A builder of six-axis industrial robots needs a reducer for a main joint of its arms. The motor drives it at the centre from behind, and the next link bolts to its front. No other bearing carries that link. When a guard trips, the arm stops dead, and the reducer must survive it.

The builder buys by framework tender and samples each delivery. It swaps units in the field, so any unit must fit any arm and come off its pilot without prying. The joint works indoors, in dust and in any position, and may not drip grease.

The castings are settled:
- **Arm:** 208 mm pilot bores on both sides of the mounting flange, twelve M10 screws on a 226 mm circle, one 8 mm dowel. The output face stands 67 mm ahead of the flange's front face.
- **Driven link:** a closed face fitted with sealant, an 80 mm spigot, nine M12 screws on a 140 mm circle and three on 102 mm, one 6 mm dowel.
- **Motor:** a 24 mm keyed shaft with an M4 draw bolt, and an adapter with a 40 mm shaft seal.

The maker is a mid-sized drive firm with machining, gear cutting, heat treatment, presses and grinding. Its suppliers offer mouldings, extrusions, sintered parts, castings, forgings, weldments, precision form grinding, bearings and seals.

| Target | Value |
|---|---|
| Volume | 5,000 a year |
| Ratio | 127.7 |
| Output torque, rated | 1,078 N m at 15 rpm |
| Output torque, emergency stop | 5,390 N m |
| Top output speed | 50 rpm |
| Motor torque, rated | 11 N m |
| Thrust | 10.8 kN |
| Tilting moment | 2,940 N m, from a cross load 200 mm ahead of the joint's middle |
| Backlash | 1 minute of arc at most |
| Life at rated load | 6,000 h |
| Length without the motor's drive shaft | 105 mm at most |
| Mass | 22 kg at most |
| Price | €1,400 at most |

The designer's answer:

## The stop sizes it, the rating wears it

The emergency stop is five times the rated torque, so it sets the static sizes. Life is counted at 1,078 N m and 15 rpm. The motor's 11 N m × 127.67 is 1,404 N m, so the train may lose 23%. That rules out plain bushes on the cranks and under the next link: those bearings must roll. The tilting moment means a cross load of 2,940 / 0.2 = 14.7 kN.

## Getting 127.7 into 105 mm

| Choice | Taken | Alternative at the limits | Why it loses |
|---|---|---|---|
| Slow stage | lobed discs in a ring of pins | involute planets in a 165 mm ring, ratio 11: 5,390 / 3 / 0.0454 / 2 = 19.8 kN per mesh | about 1,150 MPa at the root of module 2 teeth 24 mm wide; 500 MPa needs 55 mm, which makes the unit 123 mm long and some 5 kg heavier |
| Stages | spur gears, then discs | discs alone, 128 pins | pins only 4 mm apart, and eccentrics at 6,380 rpm |
| Discs | two, opposed | one of 24 mm, 1.76 kg | shakes with 1.76 × 0.0015 × 204² = 110 N at 50 rpm |
| Main bearings | angular contact, back to back | the same pair face to face | 35 kN on the worse bearing instead of 23 kN |

A pinion of 18 teeth turns three gears of 57, each on a crankshaft. With 40 pins and 39 lobes the ratio is 1 + 40 × 57 / 18 = 127.67. Both 18 and 57 divide by three, so all three gears are one part and stand at the same angle.

## Carrying the next link

The main bearings, 155 × 198 × 18, sit on either side of the pin ring. Their balls are 42.2 mm apart, and the 40° contact lines spread that to 42.2 + 176.5 × tan 40° = 190 mm. The front bearing then takes 14.7 × (200 + 95) / 190 = 22.8 kN across the axis. The pair takes thrust both ways. A graded spacer behind the rear inner ring sets the preload.

## Discs and cranks in the stop

Each disc passes 540 N m rated. A roller set sees 540 / 3 / 0.0475 = 3.8 kN from the carrier's torque and 540 / 0.060 / 3 = 3.0 kN from the pins, or 3.2 kN with their radial push. Together that is up to 7.0 kN, or 35 kN in the stop. Uneven sharing may raise it to 40 kN, an estimate still to be tested.

Eighteen rollers of 6 × 11 hold 44 kN static. A 10 mm disc would leave room for 9 mm rollers and 36 kN, so the discs are 12 mm wide. At a dynamic rating of 37 kN, (37 / 7.0)^(10/3) is 257 million turns, or 7,100 h at 600 rpm, even if the load stayed at its peak.

With ideal sharing, the worst pin carries about 2,695 / (10 × 0.0585) = 4.6 kN. On a 7 × 12 mm patch of groove that is 55 MPa. Common ductile iron yields at 250 MPa or more, so the grooves need no hardened liner and the housing no forged steel. Their wear, which adds backlash, is still to be tested.

Each crank runs in two taper bearings, 32004, which take up to about 24 kN each in the stop. Uneven sharing makes that 24 × 40 / 35 = 27 kN, all of their static rating of about 27 kN. Unless the sharing proves better, larger ones must be fitted.

In the first stage a mesh carries 5,390 / 127.67 / 3 / 0.0114 = 1.23 kN in the stop. Over teeth 7 mm wide of module 1.25 that is about 395 MPa at the root, under the 500 MPa taken for the planets.

## One minute of arc

On the pin circle one minute is 0.024 mm. The estimate of play at the output, still to be tested, is 0.98 minutes:

| Source | Minutes |
|---|---|
| Lobes, pins and grooves | 0.46 |
| Crank rollers | 0.15 |
| Splines | 0.10 |
| Spur teeth | 0.27 |

The slow stage divides the gears' play by 40, so their teeth are hobbed and not ground, which saves money. The lobes and pin grooves are form-ground by a supplier, since we have no such machine. Pins are graded in microns and chosen for each pair of discs.

## Tying the carrier together through the discs

Three pillars, forged in one with the carrier, pass through windows in the discs to the hold flange. The windows give 2 mm all round and the discs orbit by 1.5 mm, so 0.5 mm is left, just enough for the fillet at each pillar's root.

Half the stop's torque, 2,695 N m, crosses this joint. Six M12 screws at 129 N m clamp with about 54 kN each. Friction holds 6 × 54 × 0.12 × 53 mm, about 2,050 N m. Three 10 mm dowels take the rest at 5.6 kN each, or 95 MPa across their bored section.

The dowel holes are reamed with both parts clamped together. Crank bores and bearing seats are then ground on the dowelled pair. One dowel stands off the circle, so the pair closes only one way.

## Pieces and processes at 5,000 a year

| Piece | Material | Process | What it asks of the shape |
|---|---|---|---|
| Housing | ductile iron | sand-cast, turned, ground, blackened | undercuts at the ground seats |
| Carrier, hold flange | 42CrMo4 | forged, tempered, machined, ground as a pair | through access for reaming |
| Cycloid disc, 2 | 100Cr6 | forged, machined, hardened, ground | one part that works either way up |
| Ring pin, 40 | 100Cr6 | headed, hardened, ground | a plain pin with chamfers |
| Crankshaft, 3 | 16MnCr5 | forged, turned, hobbed, carburised, ground | centre holes, a neck for the hob |
| Spur gear, 3 | 16MnCr5 | forged, broached, hobbed, carburised | through spline, flat faces |
| Input pinion | 16MnCr5 | forged, turned, keywayed, hobbed, carburised | run-outs for hob and keyway tool |
| Washers, shims, spacer | spring steel | stamped, ground | flat rings |

Bearings, roller sets, circlips, screws, pull dowels and the seal are bought. Main bearings, roller cages and seal are made to order. The unit holds no cables, hoses or sensors; the arm's cables pass outside it.

## Grease in, dust out, unit off

A fluororubber seal with a dust lip runs on the carrier's 182 mm land. The motor adapter's O-ring sits in a groove of the housing, and the driven link closes the gear pockets. Soft grease goes in after fitting. Two M10 jacking threads in the flange push the unit off its pilot.

## Building it

1. Fit the front circlips, cups and main bearing to the carrier, then lower the housing on.
2. Stand in the cranks with their front rollers, washers and cones, all in phase.
3. Add the front disc, the rear rollers, the second disc turned over, and the pins.
4. Add the rear washers, cones and main bearing, then the spacer, hold flange, dowels and screws.
5. Fit the rear cups, graded shims and circlips.
6. Turn the unit over. Press in the seal over a tapered sleeve, since the carrier's edge would cut the lip.
7. Fit the gears with their timing lines parallel, then the pinion from behind.

The gears come off from the front once their outer circlips are out. The dowels have threads for a puller. Carrier and hold flange are replaced only as a pair.

## Check

| Target | Verdict |
|---|---|
| Ratio | met, 127.67 for 127.7 |
| Interfaces, removal | met: pilots 208 h7, twelve holes on 226 mm, 8 mm dowel, face 67 mm ahead; register 80 H7, nine M12 on 140 mm, three on 102 mm, 6 mm dowel; bore 24 H7, 40 mm seal land; two M10 jacking threads |
| Length | met, 92 mm of 105 mm |
| Mass | met; the pieces add up to about 19.2 kg of 22 kg with the pinion, so the specified 17.4 kg must be corrected |
| Rated torque from 11 N m | to be tested; needs 77% efficiency |
| Emergency stop | open; to be tested with wider discs, and with larger taper bearings unless the sharing proves better |
| Thrust, tilting | to be tested; the bearing maker must confirm the rating |
| Backlash | to be tested; 0.98 leaves no real slack, and thicker pins are the remedy |
| Life | to be tested, once the lobes are widened |
| 50 rpm | to be tested for heat |
| Grease, dust | to be tested in every position |
| Sampled deliveries | open; the checks must be agreed with the buyer |
| Price | not costed, which must be done before release; iron housing, unground gear teeth, headed pins and one disc pattern serve it |

The stop is the weakest point. With uneven sharing, lobes and rollers are both estimated at up to 3,800 MPa, and hardened steel dents from about 4,000 MPa. On perfectly stiff cranks a roller set could see 46 kN, above its 44 kN. At rated torque the worst lobe is estimated at 1,700 MPa, over the 1,500 MPa that lasts without limit, so life needs a bench test. These points stay open, and the discs must grow before release: 46 kN needs rollers 11.5 mm long, and 1,500 MPa needs discs 12 × (1,700 / 1,500)² = 15.4 mm wide. The two add 6.8 mm; 13 mm of length and nearly 3 kg are left.

design.py (build123d, millimetres) builds the pieces and their assembly, and ends with product, the parts list, where each made piece names the folder of its shop programs. Its other words: bodies: what moves as one, the first standing still; joins: how the copies of a body hold; joints: a tree, each at 0 in the pose drawn; loops: pins that close a linkage; couples: gears, screws, belts and cables; order: each copy with the way it comes from, and how far; show: about six seconds of the product at work; stands: false if it is held, hung or bolted down; mounted: what a wall, door or bench holds; hosted: borne by the machine named in part_of; part_of: the larger machine; yearly: how many are made in a year; spec: the ratings, loads, sizes and flows of such a product; tolerances: datums, sizes and fits that matter, by piece.

FILE: design.py
"""Two-stage cycloidal robot joint reducer, frame 110E, ratio 127.67.

The pinion turns three spur gears, their crankshafts make two lobed discs orbit in a ring of pins,
and the discs take the carrier round. Every piece has its axis along z. Heights (*_Z) are counted
from the output face, with the motor's side below it.
"""
import math

from build123d import *


# First stage
MODULE = 1.25
PRESSURE_ANGLE = 20
PINION_TEETH, PINION_SHIFT = 18, 0.3
GEAR_TEETH, GEAR_SHIFT = 57, 0.2
BACKLASH = 0.045  # off each wheel's teeth, with room for their growth in the quench, as they are not ground
CRANKS = 3
CRANK_R = 47.5
CRANK_ANGLE = 57.5  # where the timing lines and the front eccentrics point
GEAR_Z, GEAR_W = -8, 7
GEAR_RECESS_D, GEAR_RECESS = 40, 1
TIMING_R, TIMING_L, TIMING_W, TIMING_DEPTH = 16, 3, 1, 0.2
TIMING_DOT_R = 13  # between the circlip's lugs
TIP_Z = -4.5  # ends of the cranks and of the pinion
CENTRE_D, CENTRE_PILOT_D, CENTRE_DEPTH = 4.25, 2, 5  # centre holes DIN 332 A 2 x 4.25

# Involute spline 20 x 14 x 1.25
SPLINE_TEETH, SPLINE_SHIFT = 14, 1
SPLINE_D, SPLINE_MINOR_D, SPLINE_MAJOR_D = 19.75, 17.5, 20
SPLINE_PLAY = 0.01  # off the shaft's teeth; each gear is chosen for a push fit on its crank
SPLINE_END_Z = -19

# Second stage
PINS, PIN_D, PIN_CIRCLE = 40, 7, 165
PIN_PLAY, PIN_CHAMFER = 0.001, 0.4  # pins are graded in microns, to 0.006 over and under, and set the play of each pair of discs
GROOVE_D = PIN_D + 0.006  # the largest grade of pin still turns in its groove
GROOVE_CIRCLE = PIN_CIRCLE + PIN_D - GROOVE_D  # the grooves' floors hold the pins on the pin circle
LOBES = PINS - 1
THROW = 1.5  # eccentricity
DISC_W, DISC_HOLE_D = 12, 43  # wide enough for lobes and rollers to stay under 4000 MPa in an emergency stop
PIN_L = 2 * DISC_W
CLAMP_HOLE_D, CLAMP_HOLE_R, CLAMP_HOLE_ANGLE = 6.6, 67, 28  # grease and clamping holes in discs and hold flange
DISC_RELIEF, TIP_RELIEF = 0.002, 0.008  # off the form-ground flank where a pin's lever is longest, and off tips and valleys, for grease and heat
LOBE_PHASE = 90 / LOBES  # a quarter pitch, so that a disc turned over meshes half an orbit on
PIN_PHASE = (CRANK_ANGLE + LOBES * LOBE_PHASE) / PINS
END_PLAY = 0.2  # of the discs between carrier and hold flange, and of the pins between the main bearings' outer rings
STAND_BACK = 0.5  # inner rings and crank washers keep clear of discs and pins, whatever spacer and shims are fitted
RING_Z, RING_W, RING_BORE = -44, PIN_L + END_PLAY, 164.4  # the housing's pin ring
RING_REAR_Z, RING_MID_Z = RING_Z - RING_W, RING_Z - RING_W / 2
RATIO = 1 + PINS * GEAR_TEETH / PINION_TEETH
RATED_TORQUE, PEAK_TORQUE, MOTOR_TORQUE = 1078, 5390, 11  # N m: at the output, there in an emergency stop, and at the pinion
RATED_THRUST, RATED_TILT, TILT_ARM = 10800, 2940, 200  # N along the axis; N m across it, from a load at this arm

# Main bearings: angular contact, back to back, in a size that the bearing maker supplies to order
MAIN_BORE, MAIN_OD, MAIN_W = 155, 198, 18
MAIN_BALL, MAIN_BALLS, MAIN_CORNER = 12.7, 36, 0.8
MAIN_PITCH_R = (MAIN_BORE + MAIN_OD) / 4
MAIN_LIP_D, MAIN_LIP_T = 166, 1.2  # the outer ring's lip covers the pins' ends, outside the lobes' reach
SPACER_ID, SPACER_OD, SPACER_T = MAIN_BORE + 0.4, 171, 1.2  # graded from 1 to 1.4 to set the preload

# Crank bearings: taper roller bearings 32004, and on the eccentrics graded rollers in cages that are supplied to order
TAPER_BORE, TAPER_OD, TAPER_T, TAPER_CUP_W = 20, 42, 15, 12
TAPER_ROLLERS, TAPER_PITCH_R, TAPER_ROLLER_L, TAPER_CORNER = 16, 15.6, 10, 0.6
TAPER_ANGLE, TAPER_LEAN = 14, 12  # the cup's raceway and the rollers' axes
ECCENTRIC_D, ROLLER_D, ROLLER_L, ROLLERS = 32, 6, 11, 18  # crowned; 44 kN static to ISO 76, for 35 kN in an emergency stop
DISC_BORE_D = ECCENTRIC_D + 2 * ROLLER_D
RUNNING_PLAY = 0.001  # at each ball and roller
JOURNAL_D, MAIN_SEAT_D = TAPER_BORE + 0.015, MAIN_BORE + 0.02  # m5 and k6 in the bearings' inner rings
CUP_SEAT_D, RING_SEAT_D = TAPER_OD - 0.03, MAIN_OD - 0.04  # N7 round their outer rings
WASHER_ID, WASHER_OD, WASHER_T = 20.2, 40, 1.3
SHIM_ID, SHIM_OD, SHIM_T = 35, 41.8, 1  # graded from 0.5 to 1.4 to set the preload
CAGE_ROOM_D, CAGE_ROOM = 48, 1  # round each crank in carrier and hold flange, for the orbiting roller set
ECCENTRIC_Z, ECCENTRIC_REAR_Z = RING_Z + STAND_BACK, RING_REAR_Z - STAND_BACK  # the eccentrics' outer faces
FRONT_CUP_Z = ECCENTRIC_Z + WASHER_T + TAPER_T
REAR_CUP_Z = ECCENTRIC_REAR_Z - WASHER_T - TAPER_T

# Circlips: JIS B 2804 20 x 1.2 on the splines, DIN 472 42 x 1.75 in the crank bores
CLIP_T, CLIP_GROOVE_D, CLIP_SLOT = 1.2, 19, 1.35
CLIP_BACK, CLIP_GAP, CLIP_EYE_D, CLIP_EYE_R, CLIP_LUG = 2.7, 2.4, 2, 11.5, 2
BORE_CLIP_T, BORE_CLIP_GROOVE_D, BORE_CLIP_SLOT = 1.75, 44.5, 1.85
BORE_CLIP_BACK, BORE_CLIP_GAP, BORE_CLIP_EYE_D, BORE_CLIP_LUG = 4.1, 7.1, 2.5, 5.9
FRONT_GROOVE_Z = FRONT_CUP_Z + BORE_CLIP_T  # upper walls; each clip bears on the wall away from its cup
REAR_GROOVE_Z = REAR_CUP_Z - SHIM_T - BORE_CLIP_T + BORE_CLIP_SLOT

# Housing
FLANGE_D, FLANGE_Z, FLANGE_T, FLANGE_FILLET = 244, -67, 13, 1
BODY_D, MOUTH_Z = 207.4, -15.5
PILOT_D, PILOT_Z = 208, -53  # pilot 208 h7 for the robot's link
HOUSING_REAR_Z = -90
O_RING_Z, O_RING_W, O_RING_DEPTH = -84, 2.7, 1.5  # groove for the motor adapter's 2 mm cord, ISO 3601
BOLTS, BOLT_CIRCLE, BOLT_HOLE_D, BOLT_SINK_D = 12, 226, 11, 11.6  # clearance for M10, ISO 273
JACK_D, JACK_SINK_D, JACK_ANGLE = 10, 10.6, 15  # M10 jacking threads
FLANGE_DOWEL_D, FLANGE_DOWEL_ANGLE = 8, 165  # for the link's dowel 8 m6, ISO 8734
SEAL_OD, SEAL_Z, SEAL_W = 200, -16, 10  # a seal that is supplied to order
MOUTH_LEAD = 1.2

# Carrier
CARRIER_D = 182
POCKET_D, POCKET_DEPTH, POCKET_EDGE = 80, 16, 0.3
REGISTER_D, REGISTER_DEPTH = 80, 3  # pilot 80 H7 for the driven link
NOSE_D = 68
CENTRE_BORE_D = 43
TAP_D, TAP_SINK_D = 12, 13.2  # M12 for the driven link
TAP_DEPTH = 18
TAP_OUTER_R, TAP_INNER_R, TAP_STEP = 70, 51, 16
LOCATOR_D, LOCATOR_R, LOCATOR_ANGLE = 6, 60.5, -52  # for a dowel 6 m6, ISO 8734
LOCATOR_DEPTH = 12
SHOULDER_Z = RING_Z + MAIN_W
PLATE_Z, PILLAR_END_Z = RING_Z, RING_REAR_Z  # the faces of carrier and hold flange guide the discs, a pillar's height apart
PILLAR_INNER_R, PILLAR_OUTER_R, PILLAR_SPAN, PILLAR_CORNER = 30, 63, 45, 10  # they leave the discs a rim 12.5 deep
PILLAR_FILLET = 0.5
WINDOW_ROOM = THROW + 0.5  # round each pillar
CRANK_ANGLES = [k * 360 / CRANKS for k in range(CRANKS)]
PILLAR_ANGLES = [angle + 180 / CRANKS for angle in CRANK_ANGLES]

# Hold flange, with its screws and dowels. It is a numbered pair with its carrier: dowel holes are reamed, and crank bores and main seats ground, through both
HOLD_D, HOLD_REAR_Z = 172, -92
HOLD_SHOULDER_Z = RING_REAR_Z - MAIN_W - SPACER_T
SCREW_D, SCREW_L, SCREW_HEAD_D, SCREW_KEY = 12, 30, 18, 10  # ISO 4762 M12 x 30, 12.9, with locking patch, at 129 N m
SCREW_R, SCREW_ANGLE, SCREW_THREAD_DEPTH = 53, 11, 23
SCREW_HOLE_D, SCREW_SEAT_Z = 13.5, HOLD_REAR_Z + 13
SCREW_POCKET_ROOM = 0.5  # heads and dowel lie in a pocket of the pillar's outline, grown by this
DOWEL_D, DOWEL_L, DOWEL_LEAD, DOWEL_DEPTH = 10, 24, 2, 14  # pull dowels ISO 8735 10 x 24
DOWEL_RADII = 38, 39, 39  # one stands off the circle, so that the pair closes only as it was ground
DOWEL_THREAD_D, DOWEL_THREAD_L, DOWEL_FLAT = 6, 10, 0.15  # M6 for the puller; the flat vents the blind hole
DOWEL_OVERSIZE, DOWEL_SEAT_D = 0.01, DOWEL_D - 0.012  # m6: held by N7 in the carrier, a push fit in the hold flange's H7; it draws with 10 kN

# Crankshaft
NECK_D = 16.8  # lets the hob run out
WAIST_D, WAIST_W = 28, 1  # between the eccentrics
INDEX_D, INDEX_R, INDEX_DEPTH = 3, 6, 4  # hole in the rear end that clocks the crank on the machines and for its gear

# Input pinion
INPUT_L, PINION_W = 120, 12.5
INPUT_NECK_D, INPUT_NECK_Z, INPUT_SHANK_D = 20, -32, 25
HEAD_D, HEAD_L = 40, 52
MOTOR_SHAFT_D, MOTOR_SHAFT_L = 24, 36  # bore 24 H7 for the motor's shaft
KEY_W, KEY_TOP = 8, 15.3  # keyway DIN 6885 8 x 7
CHIP_ROOM_D, CHIP_ROOM_W = 32, 4  # the keyway runs out in it, with its corners
DRAW_HOLE_D, DRAW_SINK_D = 4.5, 4.9  # for the motor's M4 draw bolt, ISO 273, whose sealing washer shuts the hole on the tip's face
DRAW_STUD_D, DRAW_STUD_Z = 9, -44  # room for the motor's draw stud
INPUT_REAR_Z = TIP_Z - INPUT_L

EDGE = 0.5  # chamfer on edges and mouths
LEAD = 1  # length of the lead-in of seats
RELIEF_W, RELIEF_DEPTH, RELIEF_R = 1.2, 0.3, 0.5  # the wheel's run-out at ground shoulders
THREAD_PITCH = {6: 1, 10: 1.5, 12: 1.75}  # ISO 261
ON_BASE = (Align.CENTER, Align.CENTER, Align.MIN)
FROM_TOP = (Align.CENTER, Align.CENTER, Align.MAX)


def polar(radius, angle):
    return radius * math.cos(math.radians(angle)), radius * math.sin(math.radians(angle))


CRANK_PLACES = [polar(CRANK_R, angle) for angle in CRANK_ANGLES]
PIN_ANGLES = [PIN_PHASE + k * 360 / PINS for k in range(PINS)]
PIN_PLACES = [polar(PIN_CIRCLE / 2, angle) for angle in PIN_ANGLES]
GROOVE_PLACES = [polar(GROOVE_CIRCLE / 2, angle) for angle in PIN_ANGLES]
BOLT_PLACES = [polar(BOLT_CIRCLE / 2, k * 360 / BOLTS) for k in range(BOLTS)]
JACK_PLACES = [polar(BOLT_CIRCLE / 2, JACK_ANGLE + turn) for turn in (0, 180)]
FLANGE_DOWEL_PLACE = polar(BOLT_CIRCLE / 2, FLANGE_DOWEL_ANGLE)
TAP_PLACES = [polar(radius, angle + step) for angle in PILLAR_ANGLES
              for radius, step in ((TAP_INNER_R, 0), (TAP_OUTER_R, -TAP_STEP), (TAP_OUTER_R, 0), (TAP_OUTER_R, TAP_STEP))]
LOCATOR_PLACE = polar(LOCATOR_R, LOCATOR_ANGLE)
SCREW_PLACES = [polar(SCREW_R, angle + side * SCREW_ANGLE) for angle in PILLAR_ANGLES for side in (-1, 1)]
CLAMP_PLACES = [polar(CLAMP_HOLE_R, angle + side * CLAMP_HOLE_ANGLE) for angle in CRANK_ANGLES for side in (-1, 1)]
DOWEL_PLACES = [polar(radius, angle) for radius, angle in zip(DOWEL_RADII, PILLAR_ANGLES)]


def half_section(*corners):
    """A sketch to revolve about z, through corners (radius, z); a third number rounds that corner."""
    with BuildSketch(Plane.XZ) as section:
        with BuildLine():
            Polyline(*[corner[:2] for corner in corners], close=True)
        make_face()
        for radius, z, rounding in [corner for corner in corners if len(corner) == 3]:
            fillet(section.vertices().sort_by_distance((radius, z, 0))[0], rounding)
    return section.sketch


def tapped_hole(d, depth):
    """Half section of a blind thread below z = 0: countersink, thread, and the tap drill's run-on and point."""
    pitch = THREAD_PITCH[d]
    sink, core, drilled = (TAP_SINK_D - TAP_D) / 2, round(d - pitch - 0.01, 1) / 2, depth + 3 * pitch
    return [(0, 0), (d / 2 + sink, 0), (d / 2, -sink), (d / 2, -depth), (core, -depth), (core, -drilled), (0, -drilled - drill_point(2 * core))]


def reamed_hole(d, depth):
    """Half section of a blind dowel hole below z = 0, with its drill's run-on and point."""
    core, drilled = round(d - 0.2, 1) / 2, depth + 1
    return [(0, 0), (d / 2 + 0.3, 0), (d / 2, -0.3), (d / 2, -depth), (core, -depth), (core, -drilled), (0, -drilled - drill_point(2 * core))]


def drill_point(d, angle=140):
    return d / 2 / math.tan(math.radians(angle / 2))


def centre_hole(z, into):
    """Corners of a centre hole in the face at z, from the axis out to its rim; into is +1 or -1 along z."""
    cone = (CENTRE_D - CENTRE_PILOT_D) / 2 / math.tan(math.radians(30))
    return [(0, z + into * (CENTRE_DEPTH + drill_point(CENTRE_PILOT_D, 118))), (CENTRE_PILOT_D / 2, z + into * CENTRE_DEPTH),
            (CENTRE_PILOT_D / 2, z + into * cone), (CENTRE_D / 2, z)]


def relief(radius, z, toward, into):
    """Corners of the undercut where a seat meets its shoulder at z, from the seat on. toward: the seat's way along z; into: the metal's way along the radius."""
    floor = radius + into * RELIEF_DEPTH
    return [(radius, z + toward * RELIEF_W), (floor, z + toward * RELIEF_W / 2), (floor, z, RELIEF_R)]


def tip_diameter(teeth, shift):
    return MODULE * (teeth + 2 + 2 * shift)


def root_diameter(teeth, shift):
    return MODULE * (teeth - 2.5 + 2 * shift)


def half_tooth(teeth, shift, radius, play=0):
    """Half the angle that an involute tooth takes up at this radius, in degrees."""
    pressure = math.radians(PRESSURE_ANGLE)
    roll = math.acos(min(1, MODULE * teeth / 2 * math.cos(pressure) / radius))
    on_pitch = (math.pi / 2 + 2 * shift * math.tan(pressure) - play / MODULE) / teeth
    return math.degrees(on_pitch + math.tan(pressure) - pressure - math.tan(roll) + roll)


def toothed_outline(teeth, shift, root_d, tip_d, play, rounding=0.0, phase=0.0):
    """Involute teeth, the first of them on +x turned by phase. The flanks begin rounding above the root."""
    foot, tip = root_d / 2 + rounding, tip_d / 2
    flank = [(r, half_tooth(teeth, shift, r, play)) for r in (foot, (foot + tip) / 2, tip)]
    pitch = 360 / teeth
    with BuildSketch() as outline:
        with BuildLine():
            for middle in (phase + k * pitch for k in range(teeth)):
                rising = [polar(r, middle - half) for r, half in flank]
                falling = [polar(r, middle + half) for r, half in flank]
                ThreePointArc(*rising)
                ThreePointArc(rising[-1], polar(tip, middle), falling[-1])
                ThreePointArc(*falling)
                ThreePointArc(falling[0], polar(root_d / 2, middle + pitch / 2), polar(foot, middle + pitch - flank[0][1]))
        make_face()
    return outline.sketch


def cycloid_point(angle, stand_off=0.0):
    """The disc's flank where a pin touches it, angle degrees on from a valley, moved outward by stand_off."""
    path_x, path_y = (a - b for a, b in zip(polar(PIN_CIRCLE / 2, LOBE_PHASE + angle), polar(THROW, LOBE_PHASE + PINS * angle)))
    out_x, out_y = (a - b for a, b in zip(polar(PIN_CIRCLE / 2, LOBE_PHASE + angle), polar(PINS * THROW, LOBE_PHASE + PINS * angle)))
    lean = math.cos(math.atan2(out_y, out_x) - math.radians(LOBE_PHASE + angle))  # 1 on tips and valleys
    steepest = math.cos(math.asin(2 * PINS * THROW / PIN_CIRCLE))
    gap = DISC_RELIEF + (TIP_RELIEF - DISC_RELIEF) * (lean - steepest) / (1 - steepest)
    inward = (PIN_D / 2 + gap - stand_off) / math.hypot(out_x, out_y)
    return path_x - inward * out_x, path_y - inward * out_y


def pillar_outline(room=0.0):
    """The three pillars, each a ring sector with round corners, grown all round by room."""
    with BuildSketch() as one:
        with BuildLine():
            inner = CenterArc((0, 0), PILLAR_INNER_R, -PILLAR_SPAN / 2, PILLAR_SPAN)
            outer = CenterArc((0, 0), PILLAR_OUTER_R, -PILLAR_SPAN / 2, PILLAR_SPAN)
            Line(inner @ 0, outer @ 0)
            Line(inner @ 1, outer @ 1)
        make_face()
        fillet(one.vertices(), PILLAR_CORNER)
        if room:
            offset(amount=room)
    with BuildSketch() as three:
        with PolarLocations(0, CRANKS, PILLAR_ANGLES[0]):
            add(one.sketch)
    return three.sketch


def circles_at(part, z, radius):
    """The round edges of one radius at one height."""
    return [e for e in part.edges().filter_by(GeomType.CIRCLE) if abs(e.arc_center.Z - z) < 1e-4 and abs(e.radius - radius) < 1e-4]


# Turned outlines (radius, z), each from the output side to the motor's side
FLANGE_REAR_Z = FLANGE_Z - FLANGE_T
HOUSING_OUTSIDE = [
    (BODY_D / 2 - 0.2, MOUTH_Z), (BODY_D / 2, MOUTH_Z - 0.2),
    (BODY_D / 2, PILOT_Z + EDGE), (PILOT_D / 2, PILOT_Z), (PILOT_D / 2, FLANGE_Z, FLANGE_FILLET),
    (FLANGE_D / 2 - EDGE, FLANGE_Z), (FLANGE_D / 2, FLANGE_Z - EDGE),
    (FLANGE_D / 2, FLANGE_REAR_Z + EDGE), (FLANGE_D / 2 - EDGE, FLANGE_REAR_Z),
    (PILOT_D / 2, FLANGE_REAR_Z, FLANGE_FILLET), (PILOT_D / 2, HOUSING_REAR_Z + LEAD), (PILOT_D / 2 - EDGE, HOUSING_REAR_Z)]
HOUSING_INSIDE = [
    (SEAL_OD / 2 + MOUTH_LEAD, MOUTH_Z), (SEAL_OD / 2, MOUTH_Z - 2 * LEAD), (SEAL_OD / 2, SEAL_Z - SEAL_W),
    (RING_SEAT_D / 2 + 0.3, SEAL_Z - SEAL_W), (RING_SEAT_D / 2, SEAL_Z - SEAL_W - LEAD), *relief(RING_SEAT_D / 2, RING_Z, 1, 1),
    (RING_BORE / 2, RING_Z), (RING_BORE / 2, RING_REAR_Z),
    *relief(RING_SEAT_D / 2, RING_REAR_Z, -1, 1)[::-1], (RING_SEAT_D / 2, HOUSING_REAR_Z + LEAD), (RING_SEAT_D / 2 + EDGE, HOUSING_REAR_Z)]
CARRIER_OUTSIDE = [
    (CARRIER_D / 2 - EDGE, 0), (CARRIER_D / 2, -1.5 * LEAD), (CARRIER_D / 2, SHOULDER_Z + EDGE),
    (CARRIER_D / 2 - EDGE, SHOULDER_Z), *relief(MAIN_SEAT_D / 2, SHOULDER_Z, -1, -1)[::-1],
    (MAIN_SEAT_D / 2, PLATE_Z + LEAD), (MAIN_SEAT_D / 2 - EDGE, PLATE_Z)]
CARRIER_INSIDE = [
    (REGISTER_D / 2 + EDGE, 0), (REGISTER_D / 2, -EDGE), (REGISTER_D / 2, -REGISTER_DEPTH), (NOSE_D / 2, -REGISTER_DEPTH),
    (NOSE_D / 2, -POCKET_DEPTH), (CENTRE_BORE_D / 2, -POCKET_DEPTH), (CENTRE_BORE_D / 2, PLATE_Z)]
HOLD_OUTSIDE = [
    (MAIN_SEAT_D / 2 - EDGE, PILLAR_END_Z), (MAIN_SEAT_D / 2, PILLAR_END_Z - LEAD), *relief(MAIN_SEAT_D / 2, HOLD_SHOULDER_Z, 1, -1),
    (HOLD_D / 2 - EDGE, HOLD_SHOULDER_Z), (HOLD_D / 2, HOLD_SHOULDER_Z - EDGE), (HOLD_D / 2, HOLD_REAR_Z + EDGE), (HOLD_D / 2 - EDGE, HOLD_REAR_Z)]
HOLD_INSIDE = [
    (CENTRE_BORE_D / 2 + EDGE, PILLAR_END_Z), (CENTRE_BORE_D / 2, PILLAR_END_Z - EDGE),
    (CENTRE_BORE_D / 2, HOLD_REAR_Z + EDGE), (CENTRE_BORE_D / 2 + EDGE, HOLD_REAR_Z)]
CRANK_FRONT = [
    (SPLINE_D / 2 - EDGE, TIP_Z), (SPLINE_D / 2, TIP_Z - EDGE), (SPLINE_D / 2, SPLINE_END_Z + 1.5 * LEAD),
    (NECK_D / 2, SPLINE_END_Z), (NECK_D / 2, FRONT_CUP_Z + LEAD, 1), (JOURNAL_D / 2, FRONT_CUP_Z - LEAD), *relief(JOURNAL_D / 2, ECCENTRIC_Z, 1, -1)]
CRANK_REAR = [*relief(JOURNAL_D / 2, ECCENTRIC_REAR_Z, -1, -1)[::-1], (JOURNAL_D / 2, REAR_CUP_Z + LEAD), (JOURNAL_D / 2 - EDGE, REAR_CUP_Z)]
CLIP_GROOVES_Z = [GEAR_Z - GEAR_RECESS + CLIP_SLOT, GEAR_Z - GEAR_W]  # their upper walls
ECCENTRIC_W = (ECCENTRIC_Z - ECCENTRIC_REAR_Z - WAIST_W) / 2
PINION_D = tip_diameter(PINION_TEETH, PINION_SHIFT)
HEAD_Z = INPUT_REAR_Z + HEAD_L
INPUT_OUTSIDE = [
    (PINION_D / 2 - EDGE, TIP_Z), (PINION_D / 2, TIP_Z - EDGE), (PINION_D / 2, TIP_Z - PINION_W),
    (INPUT_NECK_D / 2, TIP_Z - PINION_W - 3 * LEAD), (INPUT_NECK_D / 2, INPUT_NECK_Z), (INPUT_SHANK_D / 2, INPUT_NECK_Z - 5 * LEAD),
    (INPUT_SHANK_D / 2, HEAD_Z + 4 * LEAD, 2), (HEAD_D / 2, HEAD_Z - 2 * LEAD), (HEAD_D / 2, INPUT_REAR_Z + 2 * LEAD), (HEAD_D / 2 - LEAD, INPUT_REAR_Z)]
MOTOR_BORE_Z = INPUT_REAR_Z + MOTOR_SHAFT_L
INPUT_INSIDE = [
    (DRAW_SINK_D / 2, TIP_Z), (DRAW_HOLE_D / 2, TIP_Z - 0.35), (DRAW_HOLE_D / 2, DRAW_STUD_Z + drill_point(DRAW_STUD_D - DRAW_HOLE_D)),
    (DRAW_STUD_D / 2, DRAW_STUD_Z), (DRAW_STUD_D / 2, MOTOR_BORE_Z + CHIP_ROOM_W), (CHIP_ROOM_D / 2, MOTOR_BORE_Z + CHIP_ROOM_W), (CHIP_ROOM_D / 2, MOTOR_BORE_Z),
    (MOTOR_SHAFT_D / 2, MOTOR_BORE_Z), (MOTOR_SHAFT_D / 2, INPUT_REAR_Z + EDGE), (MOTOR_SHAFT_D / 2 + EDGE, INPUT_REAR_Z)]
GEAR_D = tip_diameter(GEAR_TEETH, GEAR_SHIFT)


def make_housing():
    with BuildPart() as housing:
        revolve(half_section(*HOUSING_OUTSIDE, *reversed(HOUSING_INSIDE)), Axis.Z)
        with BuildSketch(Plane.XZ):
            with Locations((PILOT_D / 2 - O_RING_DEPTH, O_RING_Z)):
                Rectangle(2 * O_RING_DEPTH, O_RING_W, align=(Align.MIN, Align.MAX))
        revolve(axis=Axis.Z, mode=Mode.SUBTRACT)
        with BuildSketch(Plane.XY.offset(RING_Z)):  # half-round grooves for the pins, form-ground from the ground seats
            with Locations(*GROOVE_PLACES):
                Circle(GROOVE_D / 2)
        extrude(amount=-RING_W, mode=Mode.SUBTRACT)
        with Locations(Plane.XY.offset(FLANGE_Z)):
            with Locations(*BOLT_PLACES):
                CounterSinkHole(BOLT_HOLE_D / 2, BOLT_SINK_D / 2, FLANGE_T, 90)
            with Locations(*JACK_PLACES):
                CounterSinkHole(JACK_D / 2, JACK_SINK_D / 2, FLANGE_T, 90)
            with Locations(FLANGE_DOWEL_PLACE):
                CounterSinkHole(FLANGE_DOWEL_D / 2, FLANGE_DOWEL_D / 2 + EDGE, FLANGE_T, 90)
    return housing.part


def crank_bore(top, bottom, groove_top):
    """Half section of a seat for a taper bearing's cup, with lead-ins and the groove for its circlip."""
    r, groove_r, groove_bottom = CUP_SEAT_D / 2, BORE_CLIP_GROOVE_D / 2, groove_top - BORE_CLIP_SLOT
    return [(0, top), (r + EDGE, top), (r, top - EDGE), (r, groove_top), (groove_r, groove_top), (groove_r, groove_bottom),
            (r, groove_bottom), (r, bottom + EDGE), (r + EDGE, bottom), (0, bottom)]


def cutter(corners):
    """The solid of a hole, to be subtracted at its places."""
    with BuildPart(mode=Mode.PRIVATE) as hole:
        revolve(half_section(*corners), Axis.Z)
    return hole.part


def make_carrier():
    pocket = cutter([(0, 0), (POCKET_D / 2 + POCKET_EDGE, 0), (POCKET_D / 2, -POCKET_EDGE), (POCKET_D / 2, -POCKET_DEPTH), (0, -POCKET_DEPTH)])
    bore = cutter(crank_bore(-POCKET_DEPTH, PLATE_Z + CAGE_ROOM, FRONT_GROOVE_Z))
    link_thread, screw_thread = cutter(tapped_hole(TAP_D, TAP_DEPTH)), cutter(tapped_hole(SCREW_D, SCREW_THREAD_DEPTH))
    locator, dowel_hole = cutter(reamed_hole(LOCATOR_D, LOCATOR_DEPTH)), cutter(reamed_hole(DOWEL_SEAT_D, DOWEL_DEPTH))
    pillars = Plane.XY.offset(PLATE_Z) * pillar_outline()
    with BuildPart() as carrier:
        revolve(half_section(*CARRIER_OUTSIDE, *reversed(CARRIER_INSIDE)), Axis.Z)
        extrude(pillars, PLATE_Z - PILLAR_END_Z, dir=(0, 0, -1))
        plate = carrier.faces().filter_by(Plane.XY).filter_by_position(Axis.Z, PLATE_Z - 0.01, PLATE_Z + 0.01)[0]
        fillet([edge for wire in plate.inner_wires() if len(wire.edges()) > 1 for edge in wire.edges()], PILLAR_FILLET)
        with Locations(*CRANK_PLACES):
            add(pocket, mode=Mode.SUBTRACT)  # for the gears
            add(bore, mode=Mode.SUBTRACT)
        with Locations(*[(x, y, PLATE_Z) for x, y in CRANK_PLACES]):
            Cylinder(CAGE_ROOM_D / 2, CAGE_ROOM, align=ON_BASE, mode=Mode.SUBTRACT)
        with Locations(*TAP_PLACES):
            add(link_thread, mode=Mode.SUBTRACT)
        with Locations(LOCATOR_PLACE):
            add(locator, mode=Mode.SUBTRACT)
        with Locations(*[Location((x, y, PILLAR_END_Z), (180, 0, 0)) for x, y in SCREW_PLACES]):
            add(screw_thread, mode=Mode.SUBTRACT)
        with Locations(*[Location((x, y, PILLAR_END_Z), (180, 0, 0)) for x, y in DOWEL_PLACES]):
            add(dowel_hole, mode=Mode.SUBTRACT)
    return carrier.part


def make_hold_flange():
    bore = cutter(crank_bore(PILLAR_END_Z - CAGE_ROOM, HOLD_REAR_Z, REAR_GROOVE_Z))
    length, floor = PILLAR_END_Z - HOLD_REAR_Z, PILLAR_END_Z - SCREW_SEAT_Z
    pockets = Plane.XY.offset(HOLD_REAR_Z) * pillar_outline(SCREW_POCKET_ROOM)
    with BuildPart() as flange:
        revolve(half_section(*HOLD_OUTSIDE, *reversed(HOLD_INSIDE)), Axis.Z)
        with Locations(*CRANK_PLACES):
            add(bore, mode=Mode.SUBTRACT)
        with Locations(*[(x, y, PILLAR_END_Z) for x, y in CRANK_PLACES]):
            Cylinder(CAGE_ROOM_D / 2, CAGE_ROOM, align=FROM_TOP, mode=Mode.SUBTRACT)
        extrude(pockets, length - floor, dir=(0, 0, 1), mode=Mode.SUBTRACT)
        with Locations(*[(x, y, PILLAR_END_Z) for x, y in SCREW_PLACES]):
            Hole(SCREW_HOLE_D / 2, floor)
        with Locations(*[Location((x, y, SCREW_SEAT_Z), (180, 0, 0)) for x, y in DOWEL_PLACES]):
            CounterSinkHole(DOWEL_D / 2, DOWEL_D / 2 + EDGE, floor, 90)
        with Locations(*[(x, y, PILLAR_END_Z) for x, y in CLAMP_PLACES]):
            Hole(CLAMP_HOLE_D / 2, length)
    return flange.part


def make_cycloid_disc():
    pitch, steps = 360 / LOBES, 24
    crowded = [(1 - math.cos(math.pi * k / steps)) / 2 for k in range(steps + 1)]  # close together in the valleys
    windows = pillar_outline(WINDOW_ROOM)
    with BuildPart() as disc:
        with BuildSketch():
            with BuildLine():
                for lobe in range(LOBES):
                    Spline(*[cycloid_point((lobe + share) * pitch) for share in crowded])
            make_face()
            Circle(DISC_HOLE_D / 2, mode=Mode.SUBTRACT)
            add(windows, mode=Mode.SUBTRACT)
            with Locations(*CRANK_PLACES):
                Circle(DISC_BORE_D / 2, mode=Mode.SUBTRACT)
            with Locations(*CLAMP_PLACES):
                Circle(CLAMP_HOLE_D / 2, mode=Mode.SUBTRACT)
        extrude(amount=DISC_W / 2, both=True)
        chamfer([edge for side in (-1, 1) for edge in circles_at(disc, side * DISC_W / 2, DISC_BORE_D / 2)], 0.3)
    return disc.part


def make_ring_pin():
    with BuildPart() as pin:
        Cylinder((PIN_D - PIN_PLAY) / 2, PIN_L)
        chamfer(pin.edges().filter_by(GeomType.CIRCLE), PIN_CHAMFER)
    return pin.part


def make_crankshaft():
    """The front eccentric, the index hole and the spline's timing tooth point along +y."""
    waist = [(WAIST_D / 2, ECCENTRIC_Z), (WAIST_D / 2, ECCENTRIC_REAR_Z)]
    index_hole = cutter(reamed_hole(INDEX_D, INDEX_DEPTH))
    spline = toothed_outline(SPLINE_TEETH, SPLINE_SHIFT, root_diameter(SPLINE_TEETH, SPLINE_SHIFT), SPLINE_MAJOR_D, SPLINE_PLAY, rounding=0.25, phase=90)
    with BuildPart() as crank:
        revolve(half_section(*centre_hole(TIP_Z, -1), *CRANK_FRONT, *waist, *CRANK_REAR, *reversed(centre_hole(REAR_CUP_Z, 1))), Axis.Z)
        with Locations((0, THROW, ECCENTRIC_Z), (0, -THROW, ECCENTRIC_REAR_Z + ECCENTRIC_W)):
            Cylinder(ECCENTRIC_D / 2, ECCENTRIC_W, align=FROM_TOP)
        chamfer([edge for z in (ECCENTRIC_Z, ECCENTRIC_REAR_Z) for edge in circles_at(crank, z, ECCENTRIC_D / 2)], 0.3)
        with Locations(Location((0, INDEX_R, REAR_CUP_Z), (180, 0, 0))):
            add(index_hole, mode=Mode.SUBTRACT)
        with BuildSketch(Plane.XY.offset(TIP_Z)):  # the spline's gaps
            Circle(SPLINE_D)
            add(spline, mode=Mode.SUBTRACT)
        extrude(amount=SPLINE_END_Z - TIP_Z, mode=Mode.SUBTRACT)
        with BuildSketch(Plane.XZ):  # circlip grooves
            with Locations(*[(CLIP_GROOVE_D / 2, z) for z in CLIP_GROOVES_Z]):
                Rectangle(SPLINE_D - CLIP_GROOVE_D, CLIP_SLOT, align=(Align.MIN, Align.MAX))
        revolve(axis=Axis.Z, mode=Mode.SUBTRACT)
    return crank.part


def make_spur_gear():
    """Its face lies on z = 0. The timing marks, a spline groove and a tooth gap point along +x."""
    teeth = toothed_outline(GEAR_TEETH, GEAR_SHIFT, root_diameter(GEAR_TEETH, GEAR_SHIFT), GEAR_D, BACKLASH, rounding=0.3, phase=180 / GEAR_TEETH)
    spline = toothed_outline(SPLINE_TEETH, SPLINE_SHIFT, SPLINE_MINOR_D, SPLINE_MAJOR_D, 0)
    with BuildPart() as gear:
        extrude(teeth, GEAR_W, dir=(0, 0, -1))
        Cylinder(GEAR_RECESS_D / 2, GEAR_RECESS, align=FROM_TOP, mode=Mode.SUBTRACT)
        extrude(spline, GEAR_W, dir=(0, 0, -1), mode=Mode.SUBTRACT)
        with BuildSketch(Plane.XY.offset(-GEAR_RECESS)):
            with Locations((TIMING_R, 0)):
                SlotOverall(TIMING_L, TIMING_W)
            with Locations((TIMING_DOT_R, 0)):
                Circle(TIMING_W / 2)
        extrude(amount=-TIMING_DEPTH, mode=Mode.SUBTRACT)
    return gear.part


def make_input_pinion():
    """A tooth and the keyway point along +x."""
    teeth = toothed_outline(PINION_TEETH, PINION_SHIFT, root_diameter(PINION_TEETH, PINION_SHIFT), PINION_D + 0.2, BACKLASH, rounding=0.4)
    with BuildPart() as pinion:
        revolve(half_section(*INPUT_OUTSIDE, *reversed(INPUT_INSIDE)), Axis.Z)
        with BuildSketch(Plane.XY.offset(TIP_Z)):  # tooth gaps
            Circle(PINION_D)
            add(teeth, mode=Mode.SUBTRACT)
        extrude(amount=-PINION_W - 3 * LEAD, mode=Mode.SUBTRACT)
        with Locations((0, 0, INPUT_REAR_Z)):
            Box(KEY_TOP, KEY_W, MOTOR_SHAFT_L, align=(Align.MIN, Align.CENTER, Align.MIN), mode=Mode.SUBTRACT)
    return pinion.part


def flat_ring(inside, outside, thickness):
    with BuildPart() as ring:
        with BuildSketch():
            Circle(outside / 2)
            Circle(inside / 2, mode=Mode.SUBTRACT)
        extrude(amount=thickness)
    return ring.part


def make_crank_washer():
    return flat_ring(WASHER_ID, WASHER_OD, WASHER_T)


def make_cup_shim():
    return flat_ring(SHIM_ID, SHIM_OD, SHIM_T)


def make_preload_spacer():
    return flat_ring(SPACER_ID, SPACER_OD, SPACER_T)


# Bought parts. A main bearing stands on z = 0 with the side that faces the pin ring.
def main_bearing_ring(inside, outside, open_side, lip_r=None):
    """A ring with the balls' groove. Above (open_side 1) or below (-1) the balls its shoulder is left off, and its face stands back."""
    with BuildPart() as ring:
        with BuildSketch(Plane.XZ) as section:
            with Locations((inside, 0 if open_side > 0 else STAND_BACK)):
                Rectangle(outside - inside, MAIN_W - STAND_BACK, align=Align.MIN)
            chamfer(section.vertices().group_by(Axis.X)[-1 if open_side > 0 else 0], MAIN_CORNER)
            with Locations((MAIN_PITCH_R, MAIN_W / 2)):
                Circle(MAIN_BALL / 2 + RUNNING_PLAY, mode=Mode.SUBTRACT)
            with Locations((MAIN_PITCH_R, MAIN_W / 2 + open_side * MAIN_W / 2)):
                Rectangle(MAIN_BALL - 0.6, MAIN_W, mode=Mode.SUBTRACT)
            if lip_r:
                with Locations((lip_r, 0)):
                    Rectangle(inside - lip_r, MAIN_LIP_T, align=Align.MIN)
        revolve(axis=Axis.Z)
    return ring.part


def make_main_bearing_outer_ring():
    return main_bearing_ring(MAIN_PITCH_R + MAIN_BALL / 5, MAIN_OD / 2, 1, MAIN_LIP_D / 2)


def make_main_bearing_inner_ring():
    return main_bearing_ring(MAIN_BORE / 2, MAIN_PITCH_R - MAIN_BALL / 5, -1)


def make_main_bearing_balls():
    with BuildPart() as balls:
        with BuildSketch(Plane.XZ):  # the cage
            with Locations((MAIN_PITCH_R, MAIN_W / 2)):
                Rectangle(1.2, MAIN_BALL + 2, rotation=-10)
        revolve(axis=Axis.Z)
        with Locations((0, 0, MAIN_W / 2)):
            with PolarLocations(MAIN_PITCH_R, MAIN_BALLS, 180 / MAIN_BALLS):
                Sphere(MAIN_BALL / 2, rotation=(0, 90, 0))
    return balls.part


# A taper bearing stands on z = 0 with its cup's back. Its raceways and rollers meet in one apex.
TAPER_MIDDLE_Z = 0.47 * TAPER_T
TAPER_APEX_Z = TAPER_MIDDLE_Z - TAPER_PITCH_R / math.tan(math.radians(TAPER_LEAN))


def on_cone(angle, z):
    return (z - TAPER_APEX_Z) * math.tan(math.radians(angle))


def make_taper_bearing_cup():
    with BuildPart() as cup:
        revolve(half_section(
            (on_cone(TAPER_ANGLE, 0) + RUNNING_PLAY, 0), (TAPER_OD / 2, 0, TAPER_CORNER), (TAPER_OD / 2, TAPER_CUP_W, TAPER_CORNER / 2),
            (on_cone(TAPER_ANGLE, TAPER_CUP_W) + RUNNING_PLAY, TAPER_CUP_W)), Axis.Z)
    return cup.part


def make_taper_bearing_cone():
    taper = math.tan(math.radians(TAPER_ANGLE - TAPER_LEAN))
    reach = TAPER_PITCH_R / math.sin(math.radians(TAPER_LEAN))  # from the apex to a roller's middle
    low, high = TAPER_MIDDLE_Z - TAPER_ROLLER_L / 2, TAPER_MIDDLE_Z + TAPER_ROLLER_L / 2
    race_low, race_high = (on_cone(2 * TAPER_LEAN - TAPER_ANGLE, z) + 0.1 for z in (low, high))
    cage_low, cage_high = (on_cone(TAPER_LEAN, z) + 0.7 for z in (low - 1.2, high + 1.2))
    with BuildPart() as cone:
        revolve(half_section(
            (TAPER_BORE / 2, 0, TAPER_CORNER / 2), (race_low + 0.6, 0), (race_low + 0.6, low - 0.2), (race_low, low - 0.2), (race_high, high + 0.2),
            (race_high + 1.5, high + 0.2), (race_high + 1.5, TAPER_T), (TAPER_BORE / 2, TAPER_T, TAPER_CORNER)), Axis.Z)
        revolve(half_section((cage_low, low - 1.2), (cage_low + 0.7, low - 1.2), (cage_high + 0.7, high + 1.2), (cage_high, high + 1.2)), Axis.Z)
        with Locations(*[Rot(0, 0, (k + 0.5) * 360 / TAPER_ROLLERS) * Pos(TAPER_PITCH_R, 0, TAPER_MIDDLE_Z) * Rot(0, TAPER_LEAN, 0) for k in range(TAPER_ROLLERS)]):
            Cone((reach - TAPER_ROLLER_L / 2) * taper, (reach + TAPER_ROLLER_L / 2) * taper, TAPER_ROLLER_L)
    return cone.part


def make_roller_set():
    pitch_r = (ECCENTRIC_D + ROLLER_D) / 2
    with BuildPart() as rollers:
        Cylinder(pitch_r + ROLLER_D / 4, DISC_W)  # the cage
        Cylinder(pitch_r - ROLLER_D / 4, DISC_W, mode=Mode.SUBTRACT)
        with PolarLocations(pitch_r, ROLLERS, 180 / ROLLERS):
            Cylinder((ROLLER_D - RUNNING_PLAY) / 2, ROLLER_L)
    return rollers.part


def make_lip_seal():
    """Its air side lies on z = 0. It is drawn as fitted: free, it is 0.4 larger outside and 2 smaller at the lip."""
    shaft, bore = CARRIER_D / 2, SEAL_OD / 2
    case = [(bore, -SEAL_W + 0.3), (bore, -0.9), (bore - 0.6, -0.3), (bore - 1.6, -0.3)]
    band = [(bore - 1.8, 0), (bore - 4, 0), (bore - 4.2, -0.3)]
    dust_lip = [(shaft + 3.2, -0.3), (shaft + 2.7, -1.3), (shaft + 2.2, -1.3), (shaft + 1.6, -0.6), (shaft + 0.7, -0.6), (shaft, -1.3), (shaft, -1.8)]
    main_lip = [(shaft + 1.8, -3), (shaft, -7), (shaft + 1.5, -8.6), (shaft + 3.2, -8.6), (shaft + 3.2, -3)]
    hollow = [(bore - 2, -3), (bore - 2, -SEAL_W), (bore - 0.3, -SEAL_W)]
    with BuildPart() as seal:
        revolve(half_section(*case, *band, *dust_lip, *main_lip, *hollow), Axis.Z)
        with Locations((0, 0, -6.6)):  # garter spring
            Torus(shaft + 3.5, 0.9)
    return seal.part


def make_shaft_circlip():
    """Its gap points along +x."""
    inner, across = CLIP_GROOVE_D / 2, CLIP_GAP / 2 + CLIP_LUG
    along = math.sqrt(CLIP_EYE_R**2 - across**2)
    with BuildPart() as clip:
        with BuildSketch() as flat:
            with Locations((-CLIP_BACK / 4, 0)):  # off centre: the ring thins toward its lugs
                Circle(inner + 0.75 * CLIP_BACK)
            with Locations((along + CLIP_LUG, 0)):
                RectangleRounded(inner, 2 * (across + CLIP_LUG), CLIP_LUG, align=(Align.MAX, Align.CENTER))
            fillet([v for v in flat.vertices() if 0 < v.X < along - 1 and abs(v.Y) > across], CLIP_LUG)
            Circle(inner, mode=Mode.SUBTRACT)
            Rectangle(2 * along, CLIP_GAP, align=(Align.MIN, Align.CENTER), mode=Mode.SUBTRACT)
            with Locations((along, -across), (along, across)):
                Circle(CLIP_EYE_D / 2, mode=Mode.SUBTRACT)
        extrude(amount=CLIP_T)
    return clip.part


def make_bore_circlip():
    outer, across = BORE_CLIP_GROOVE_D / 2, BORE_CLIP_GAP / 2 + BORE_CLIP_EYE_D
    along = math.sqrt((outer - BORE_CLIP_LUG + BORE_CLIP_EYE_D) ** 2 - across**2)
    with BuildPart() as clip:
        with BuildSketch():
            Circle(outer)
            with Locations((BORE_CLIP_BACK / 5, 0)):
                Circle(outer - 0.8 * BORE_CLIP_BACK, mode=Mode.SUBTRACT)
            with Locations((along, -across), (along, across)):
                Circle(BORE_CLIP_EYE_D + 0.1)
                Circle(BORE_CLIP_EYE_D / 2, mode=Mode.SUBTRACT)
            Rectangle(outer, BORE_CLIP_GAP, align=(Align.MIN, Align.CENTER), mode=Mode.SUBTRACT)
        extrude(amount=BORE_CLIP_T)
    return clip.part


def make_carrier_screw():
    with BuildPart() as screw:
        Cylinder(SCREW_HEAD_D / 2, SCREW_D, align=ON_BASE)
        chamfer(screw.edges().sort_by(Axis.Z)[-1], 1.1)
        Cylinder(SCREW_D / 2, SCREW_L, align=FROM_TOP)
        chamfer(screw.edges().sort_by(Axis.Z)[0], 0.6)
        with BuildSketch(Plane.XY.offset(SCREW_D)):
            RegularPolygon(SCREW_KEY / 2, 6, major_radius=False)
        extrude(amount=-0.55 * SCREW_D, mode=Mode.SUBTRACT)
    return screw.part


def make_dowel():
    radius, thread = (DOWEL_D + DOWEL_OVERSIZE) / 2, cutter(tapped_hole(DOWEL_THREAD_D, DOWEL_THREAD_L))
    with BuildPart() as dowel:
        with Locations((0, 0, DOWEL_LEAD)):
            Cylinder(radius, DOWEL_L - DOWEL_LEAD, align=ON_BASE)
        fillet(dowel.edges().sort_by(Axis.Z)[-1], 0.08 * DOWEL_D)  # the end that is struck
        Cone(radius - DOWEL_LEAD * math.tan(math.radians(15)), radius, DOWEL_LEAD, align=ON_BASE)
        with Locations((0, 0, DOWEL_L)):
            add(thread, mode=Mode.SUBTRACT)
        with Locations((radius - DOWEL_FLAT, 0)):
            Box(DOWEL_D, DOWEL_D, DOWEL_L, align=(Align.MIN, Align.CENTER, Align.MIN), mode=Mode.SUBTRACT)
    return dowel.part

UNIT = Location((0, 0, FLANGE_D / 2), (90, 0, 0))
OVER = Rot(180, 0, 0)
PINION_ANGLE = ((180 - CRANK_ANGLE) * GEAR_TEETH / PINION_TEETH) % (360 / PINION_TEETH)  # a tooth in each gear's gap
FRONT_DISC_Z, REAR_DISC_Z = RING_MID_Z + RING_W / 4, RING_MID_Z - RING_W / 4
FRONT_THROW, REAR_THROW = polar(THROW, CRANK_ANGLE), polar(-THROW, CRANK_ANGLE)

if __name__ == "__main__":
    cranks = [UNIT * Pos(x, y) * Rot(0, 0, CRANK_ANGLE) for x, y in CRANK_PLACES]
    bores = [UNIT * Rot(0, 0, angle) * Pos(CRANK_R, 0) for angle in CRANK_ANGLES]
    mains = [UNIT * Pos(0, 0, RING_Z), UNIT * Pos(0, 0, RING_REAR_Z) * OVER]
    tapers = [Pos(0, 0, FRONT_CUP_Z) * OVER, Pos(0, 0, REAR_CUP_Z)]
    disc, pin, crankshaft, gear = make_cycloid_disc(), make_ring_pin(), make_crankshaft(), make_spur_gear()
    outer_ring, inner_ring, balls = make_main_bearing_outer_ring(), make_main_bearing_inner_ring(), make_main_bearing_balls()
    cup, cone, roller_set, washer, shim = make_taper_bearing_cup(), make_taper_bearing_cone(), make_roller_set(), make_crank_washer(), make_cup_shim()
    shaft_clip, bore_clip, screw, dowel = make_shaft_circlip(), make_bore_circlip(), make_carrier_screw(), make_dowel()
    assembly = Compound(children=[
        UNIT * make_housing(),  # Housing-1
        UNIT * make_carrier(),  # Carrier-1
        UNIT * make_hold_flange(),  # Hold flange-1
        UNIT * Pos(*FRONT_THROW, FRONT_DISC_Z) * disc,  # Cycloid disc-1
        UNIT * Pos(*REAR_THROW, REAR_DISC_Z) * OVER * disc,  # Cycloid disc-2
        *[UNIT * Pos(x, y, RING_MID_Z) * pin for x, y in PIN_PLACES],  # Ring pin
        *[crank * Rot(0, 0, -90) * crankshaft for crank in cranks],  # Crankshaft
        *[crank * Pos(0, 0, GEAR_Z) * gear for crank in cranks],  # Spur gear
        UNIT * Rot(0, 0, PINION_ANGLE) * make_input_pinion(),  # Input pinion-1
        *[place * outer_ring for place in mains],  # Main bearing outer ring
        *[place * inner_ring for place in mains],  # Main bearing inner ring
        *[place * balls for place in mains],  # Main bearing balls
        UNIT * Pos(0, 0, HOLD_SHOULDER_Z) * make_preload_spacer(),  # Preload spacer-1
        *[bore * place * cup for place in tapers for bore in bores],  # Taper bearing cup
        *[crank * place * cone for place in tapers for crank in cranks],  # Taper bearing cone
        *[crank * Pos(x, 0, z) * roller_set for x, z in ((THROW, FRONT_DISC_Z), (-THROW, REAR_DISC_Z)) for crank in cranks],  # Roller set
        *[crank * Pos(0, 0, z) * washer for z in (ECCENTRIC_Z, ECCENTRIC_REAR_Z - WASHER_T) for crank in cranks],  # Crank washer
        *[bore * Pos(0, 0, REAR_CUP_Z - SHIM_T) * shim for bore in bores],  # Cup shim
        *[bore * Pos(0, 0, z) * bore_clip for z in (FRONT_CUP_Z, REAR_CUP_Z - SHIM_T - BORE_CLIP_T) for bore in bores],  # Bore circlip
        *[crank * Pos(0, 0, z) * shaft_clip for z in (GEAR_Z - GEAR_RECESS, GEAR_Z - GEAR_W - CLIP_T) for crank in cranks],  # Shaft circlip
        *[UNIT * Pos(x, y, SCREW_SEAT_Z) * OVER * screw for x, y in SCREW_PLACES],  # Carrier screw
        *[UNIT * Pos(x, y, PILLAR_END_Z + DOWEL_DEPTH - LEAD) * OVER * dowel for x, y in DOWEL_PLACES],  # Dowel
        UNIT * Pos(0, 0, SEAL_Z) * make_lip_seal(),  # Lip seal-1
    ])


def copies(name, *numbers):
    return [f"{name}-{number}" for number in numbers]


def point(x, y, z):
    """A point of the unit, where it lies in the product."""
    return [x, -z, FLANGE_D / 2 + y]


def on_eccentric(crank, throw, z):
    return point(CRANK_PLACES[crank - 1][0] + throw[0], CRANK_PLACES[crank - 1][1] + throw[1], z)


FRONT, REAR = [0, -1, 0], [0, 1, 0]
EACH, FRONTS, REARS, BOTH = (1, 2, 3), (1, 2, 3), (4, 5, 6), range(1, 7)
ALL_PINS = copies("Ring pin", *range(1, PINS + 1))
MAIN_BEARING = f"angular contact ball bearing {MAIN_BORE} x {MAIN_OD} x {MAIN_W}, 40 deg, with a lip on the outer ring"
TAPER_BEARING = f"taper roller bearing 32004, {TAPER_BORE} x {TAPER_OD} x {TAPER_T}"


def main_bearing(number):
    return [f"Main bearing {part}-{number}" for part in ("outer ring", "inner ring", "balls")]


def put(names, way, travel):
    return {"put": names, "from": way, "travel": travel}


product = {
    "name": "Two-stage cycloidal robot joint reducer 110E, ratio 127.7",
    "yearly": 5000,
    "part_of": "industrial robot",
    "stands": False,
    "mounted": ["Housing-1"],
    "pieces": {
        "Housing": {"folder": "housing", "material": "ductile iron", "finish": "blackened steel"},
        "Carrier": {"folder": "carrier", "material": "alloy steel 42CrMo4", "finish": "bright steel"},
        "Hold flange": {"folder": "hold_flange", "material": "alloy steel 42CrMo4", "finish": "bright steel"},
        "Cycloid disc": {"folder": "cycloid_disc", "material": "bearing steel 100Cr6", "finish": "ground steel"},
        "Ring pin": {"folder": "ring_pin", "material": "bearing steel 100Cr6", "finish": "ground steel"},
        "Crankshaft": {"folder": "crankshaft", "material": "case-hardening steel 16MnCr5", "finish": "#bdb8a8 steel"},
        "Spur gear": {"folder": "spur_gear", "material": "case-hardening steel 16MnCr5", "finish": "#c6bfab steel"},
        "Input pinion": {"folder": "input_pinion", "material": "case-hardening steel 16MnCr5", "finish": "#b3ab96 steel"},
        "Crank washer": {"folder": "crank_washer", "material": "spring steel", "finish": "ground steel"},
        "Cup shim": {"folder": "cup_shim", "material": "spring steel", "finish": "ground steel"},
        "Preload spacer": {"folder": "preload_spacer", "material": "spring steel", "finish": "ground steel"},
        "Main bearing outer ring": {"bought": MAIN_BEARING, "material": "bearing steel 100Cr6", "finish": "ground steel", "grams": 500},
        "Main bearing inner ring": {"bought": MAIN_BEARING, "material": "bearing steel 100Cr6", "finish": "ground steel", "grams": 385},
        "Main bearing balls": {"bought": MAIN_BEARING, "material": "steel balls in a steel cage", "finish": "bright steel", "grams": 330},
        "Taper bearing cup": {"bought": TAPER_BEARING, "material": "bearing steel 100Cr6", "finish": "ground steel", "grams": 33},
        "Taper bearing cone": {"bought": TAPER_BEARING, "material": "bearing steel 100Cr6", "finish": "ground steel", "grams": 64},
        "Roller set": {"bought": f"roller and cage bearing K {ECCENTRIC_D} x {DISC_BORE_D} x {DISC_W}", "material": "bearing steel 100Cr6",
                       "finish": "bright steel", "grams": 50},
        "Lip seal": {"bought": f"rotary shaft seal {CARRIER_D} x {SEAL_OD} x {SEAL_W}, type AS, FKM", "material": "rubber FKM",
                     "finish": "#55302c rubber", "grams": 110},
        "Shaft circlip": {"bought": "shaft circlip JIS B 2804 20 x 1.2, groove 19 x 1.35", "material": "spring steel",
                          "finish": "blackened spring steel", "grams": 1.3},
        "Bore circlip": {"bought": "bore circlip DIN 472 42 x 1.75, groove 44.5 x 1.85", "material": "spring steel",
                         "finish": "blackened spring steel", "grams": 5.4},
        "Carrier screw": {"bought": f"ISO4762 M{SCREW_D}x{SCREW_L}", "material": "alloy steel, class 12.9", "finish": "blackened steel"},
        "Dowel": {"bought": f"hardened pull dowel pin {DOWEL_D} m6 x {DOWEL_L} with inner thread and air flat, steel, ISO 8735",
                  "material": "hardened steel, 60 HRC", "finish": "ground steel", "grams": 12},
    },
    # Balls, rollers and cages roll at speeds of their own, and the pins turn in their grooves; here each goes with one of its races
    "bodies": {
        "housing": ["Housing-1", "Lip seal-1", *copies("Main bearing outer ring", 1, 2), *ALL_PINS],
        "carrier": ["Carrier-1", "Hold flange-1", "Preload spacer-1", *copies("Main bearing inner ring", 1, 2), *copies("Main bearing balls", 1, 2),
                    *copies("Taper bearing cup", *BOTH), *copies("Bore circlip", *BOTH), *copies("Cup shim", *EACH),
                    *copies("Carrier screw", *BOTH), *copies("Dowel", *EACH)],
        "input": ["Input pinion-1"],
        **{f"crank {k}": [f"Crankshaft-{k}", f"Spur gear-{k}",
                          *[name for piece in ("Taper bearing cone", "Crank washer", "Shaft circlip", "Roller set") for name in copies(piece, k, k + CRANKS)]]
           for k in EACH},
        "front disc": ["Cycloid disc-1"],
        "rear disc": ["Cycloid disc-2"],
    },
    "joins": [
        ["Lip seal-1", "Housing-1", "press"],
        *[[name, "Housing-1", "press"] for name in copies("Main bearing outer ring", 1, 2)],
        ["Main bearing inner ring-1", "Carrier-1", "press"],
        ["Main bearing inner ring-2", "Hold flange-1", "press"],
        *[[name, "Carrier-1", "press"] for name in copies("Dowel", *EACH)],
        *[[name, "Carrier-1", "press"] for name in copies("Taper bearing cup", *FRONTS)],
        *[[name, "Hold flange-1", "press"] for name in copies("Taper bearing cup", *REARS)],
        *[[name, f"Crankshaft-{k}", "press"] for k in EACH for name in copies("Taper bearing cone", k, k + CRANKS)],
        *[[name, f"Crankshaft-{k}", "snap"] for k in EACH for name in copies("Shaft circlip", k, k + CRANKS)],
        *[[name, "Carrier-1", "snap"] for name in copies("Bore circlip", *FRONTS)],
        *[[name, "Hold flange-1", "snap"] for name in copies("Bore circlip", *REARS)],
    ],
    "joints": [
        {"name": "output", "type": "hinge", "on": "housing", "moves": "carrier", "at": point(0, 0, RING_MID_Z), "axis": FRONT},
        # The pinion has no bearing in the unit: it is keyed on the shaft of the robot's motor
        {"name": "input", "type": "hinge", "on": "housing", "moves": "input", "at": point(0, 0, INPUT_REAR_Z + MOTOR_SHAFT_L / 2), "axis": FRONT, "hosted": True},
        *[{"name": f"crank {k}", "type": "hinge", "on": "carrier", "moves": f"crank {k}", "at": point(*CRANK_PLACES[k - 1], RING_MID_Z), "axis": FRONT}
          for k in EACH],
        {"name": "front disc", "type": "hinge", "on": "crank 1", "moves": "front disc", "at": on_eccentric(1, FRONT_THROW, FRONT_DISC_Z), "axis": FRONT},
        {"name": "rear disc", "type": "hinge", "on": "crank 1", "moves": "rear disc", "at": on_eccentric(1, REAR_THROW, REAR_DISC_Z), "axis": FRONT},
    ],
    "loops": [{"between": [disc_name, f"crank {k}"], "at": on_eccentric(k, throw, z), "axis": FRONT}
              for disc_name, throw, z in (("front disc", FRONT_THROW, FRONT_DISC_Z), ("rear disc", REAR_THROW, REAR_DISC_Z)) for k in (2, 3)],
    "couples": [
        *[{"follows": f"crank {k}", "drive": "input", "ratio": -PINS / RATIO, "between": [f"Spur gear-{k}", "Input pinion-1"]} for k in EACH],
        {"follows": "output", "drive": "crank 1", "ratio": -1 / PINS, "between": ["Ring pin-2", "Cycloid disc-1"]},
    ],
    # Spacer, shims, pins and rollers are chosen by measuring the parts first; the steps put in their nominal sizes
    "order": [
        {"put": ["Carrier-1"]},
        put(copies("Bore circlip", *FRONTS), FRONT, 35),
        put(copies("Taper bearing cup", *FRONTS), REAR, 45),
        put(main_bearing(1), REAR, 45),
        put(["Housing-1"], REAR, 60),
        *[step for k in EACH for step in (
            {"group": f"crank {k}", "steps": [
                {"put": [f"Crankshaft-{k}"]},
                put([f"Roller set-{k}"], FRONT, 55),
                put([f"Crank washer-{k}"], FRONT, 45),
                put([f"Taper bearing cone-{k}"], FRONT, 45)]},
            put([f"@crank {k}"], REAR, 90))],
        put(["Cycloid disc-1"], REAR, 50),
        put(copies("Roller set", *REARS), REAR, 40),
        put(["Cycloid disc-2"], REAR, 40),
        put(ALL_PINS, REAR, 50),
        put(copies("Crank washer", *REARS), REAR, 30),
        put(copies("Taper bearing cone", *REARS), REAR, 30),
        put(main_bearing(2), REAR, 30),
        put(["Preload spacer-1"], REAR, 15),
        put(["Hold flange-1"], REAR, 30),  # the one with the carrier's number
        put(copies("Dowel", *EACH), REAR, 45),
        put(copies("Carrier screw", *BOTH), REAR, 50),
        put(copies("Taper bearing cup", *REARS), REAR, 25),
        put(copies("Cup shim", *EACH), REAR, 15),
        put(copies("Bore circlip", *REARS), REAR, 15),
        put(["Lip seal-1"], FRONT, 30),  # greased, over a fitting sleeve that tapers from 175 to the land's 182 and covers the carrier's edge
        put(copies("Shaft circlip", *REARS), FRONT, 20),
        put(copies("Spur gear", *EACH), FRONT, 20),  # each timing line on the side of its crank's index hole, and so of its front eccentric
        put(copies("Shaft circlip", *FRONTS), FRONT, 15),
        put(["Input pinion-1"], REAR, 95),
    ],
    "show": [
        {"move": {"input": 720}, "seconds": 2, "steady": True},
        {"move": {"input": 180 * RATIO}, "seconds": 5},
    ],
    "tolerances": {"together": [["Carrier", "Hold flange"]]},
    "spec": {
        "size": [FLANGE_D, None, FLANGE_D],
        "grams": 17400,
        "mates": [["Housing-1", f"PCD {BOLT_CIRCLE}"], ["Carrier-1", f"PCD {2 * TAP_OUTER_R}"]],
        "work": [{"drive": "input", "by": "motor", "out": "output", "travel": 360 / RATIO, "newtons": 1000 * RATED_TORQUE, "rated": 1000 * MOTOR_TORQUE}],
        "loads": [{"joint": "output", "newton_metres": PEAK_TORQUE}, {"on": "Carrier-1", "newtons": RATED_THRUST, "way": REAR},
                  {"on": "Carrier-1", "newtons": 1000 * RATED_TILT / TILT_ARM, "way": [0, 0, -1], "at": point(0, 0, RING_MID_Z + TILT_ARM)}],
    },
}
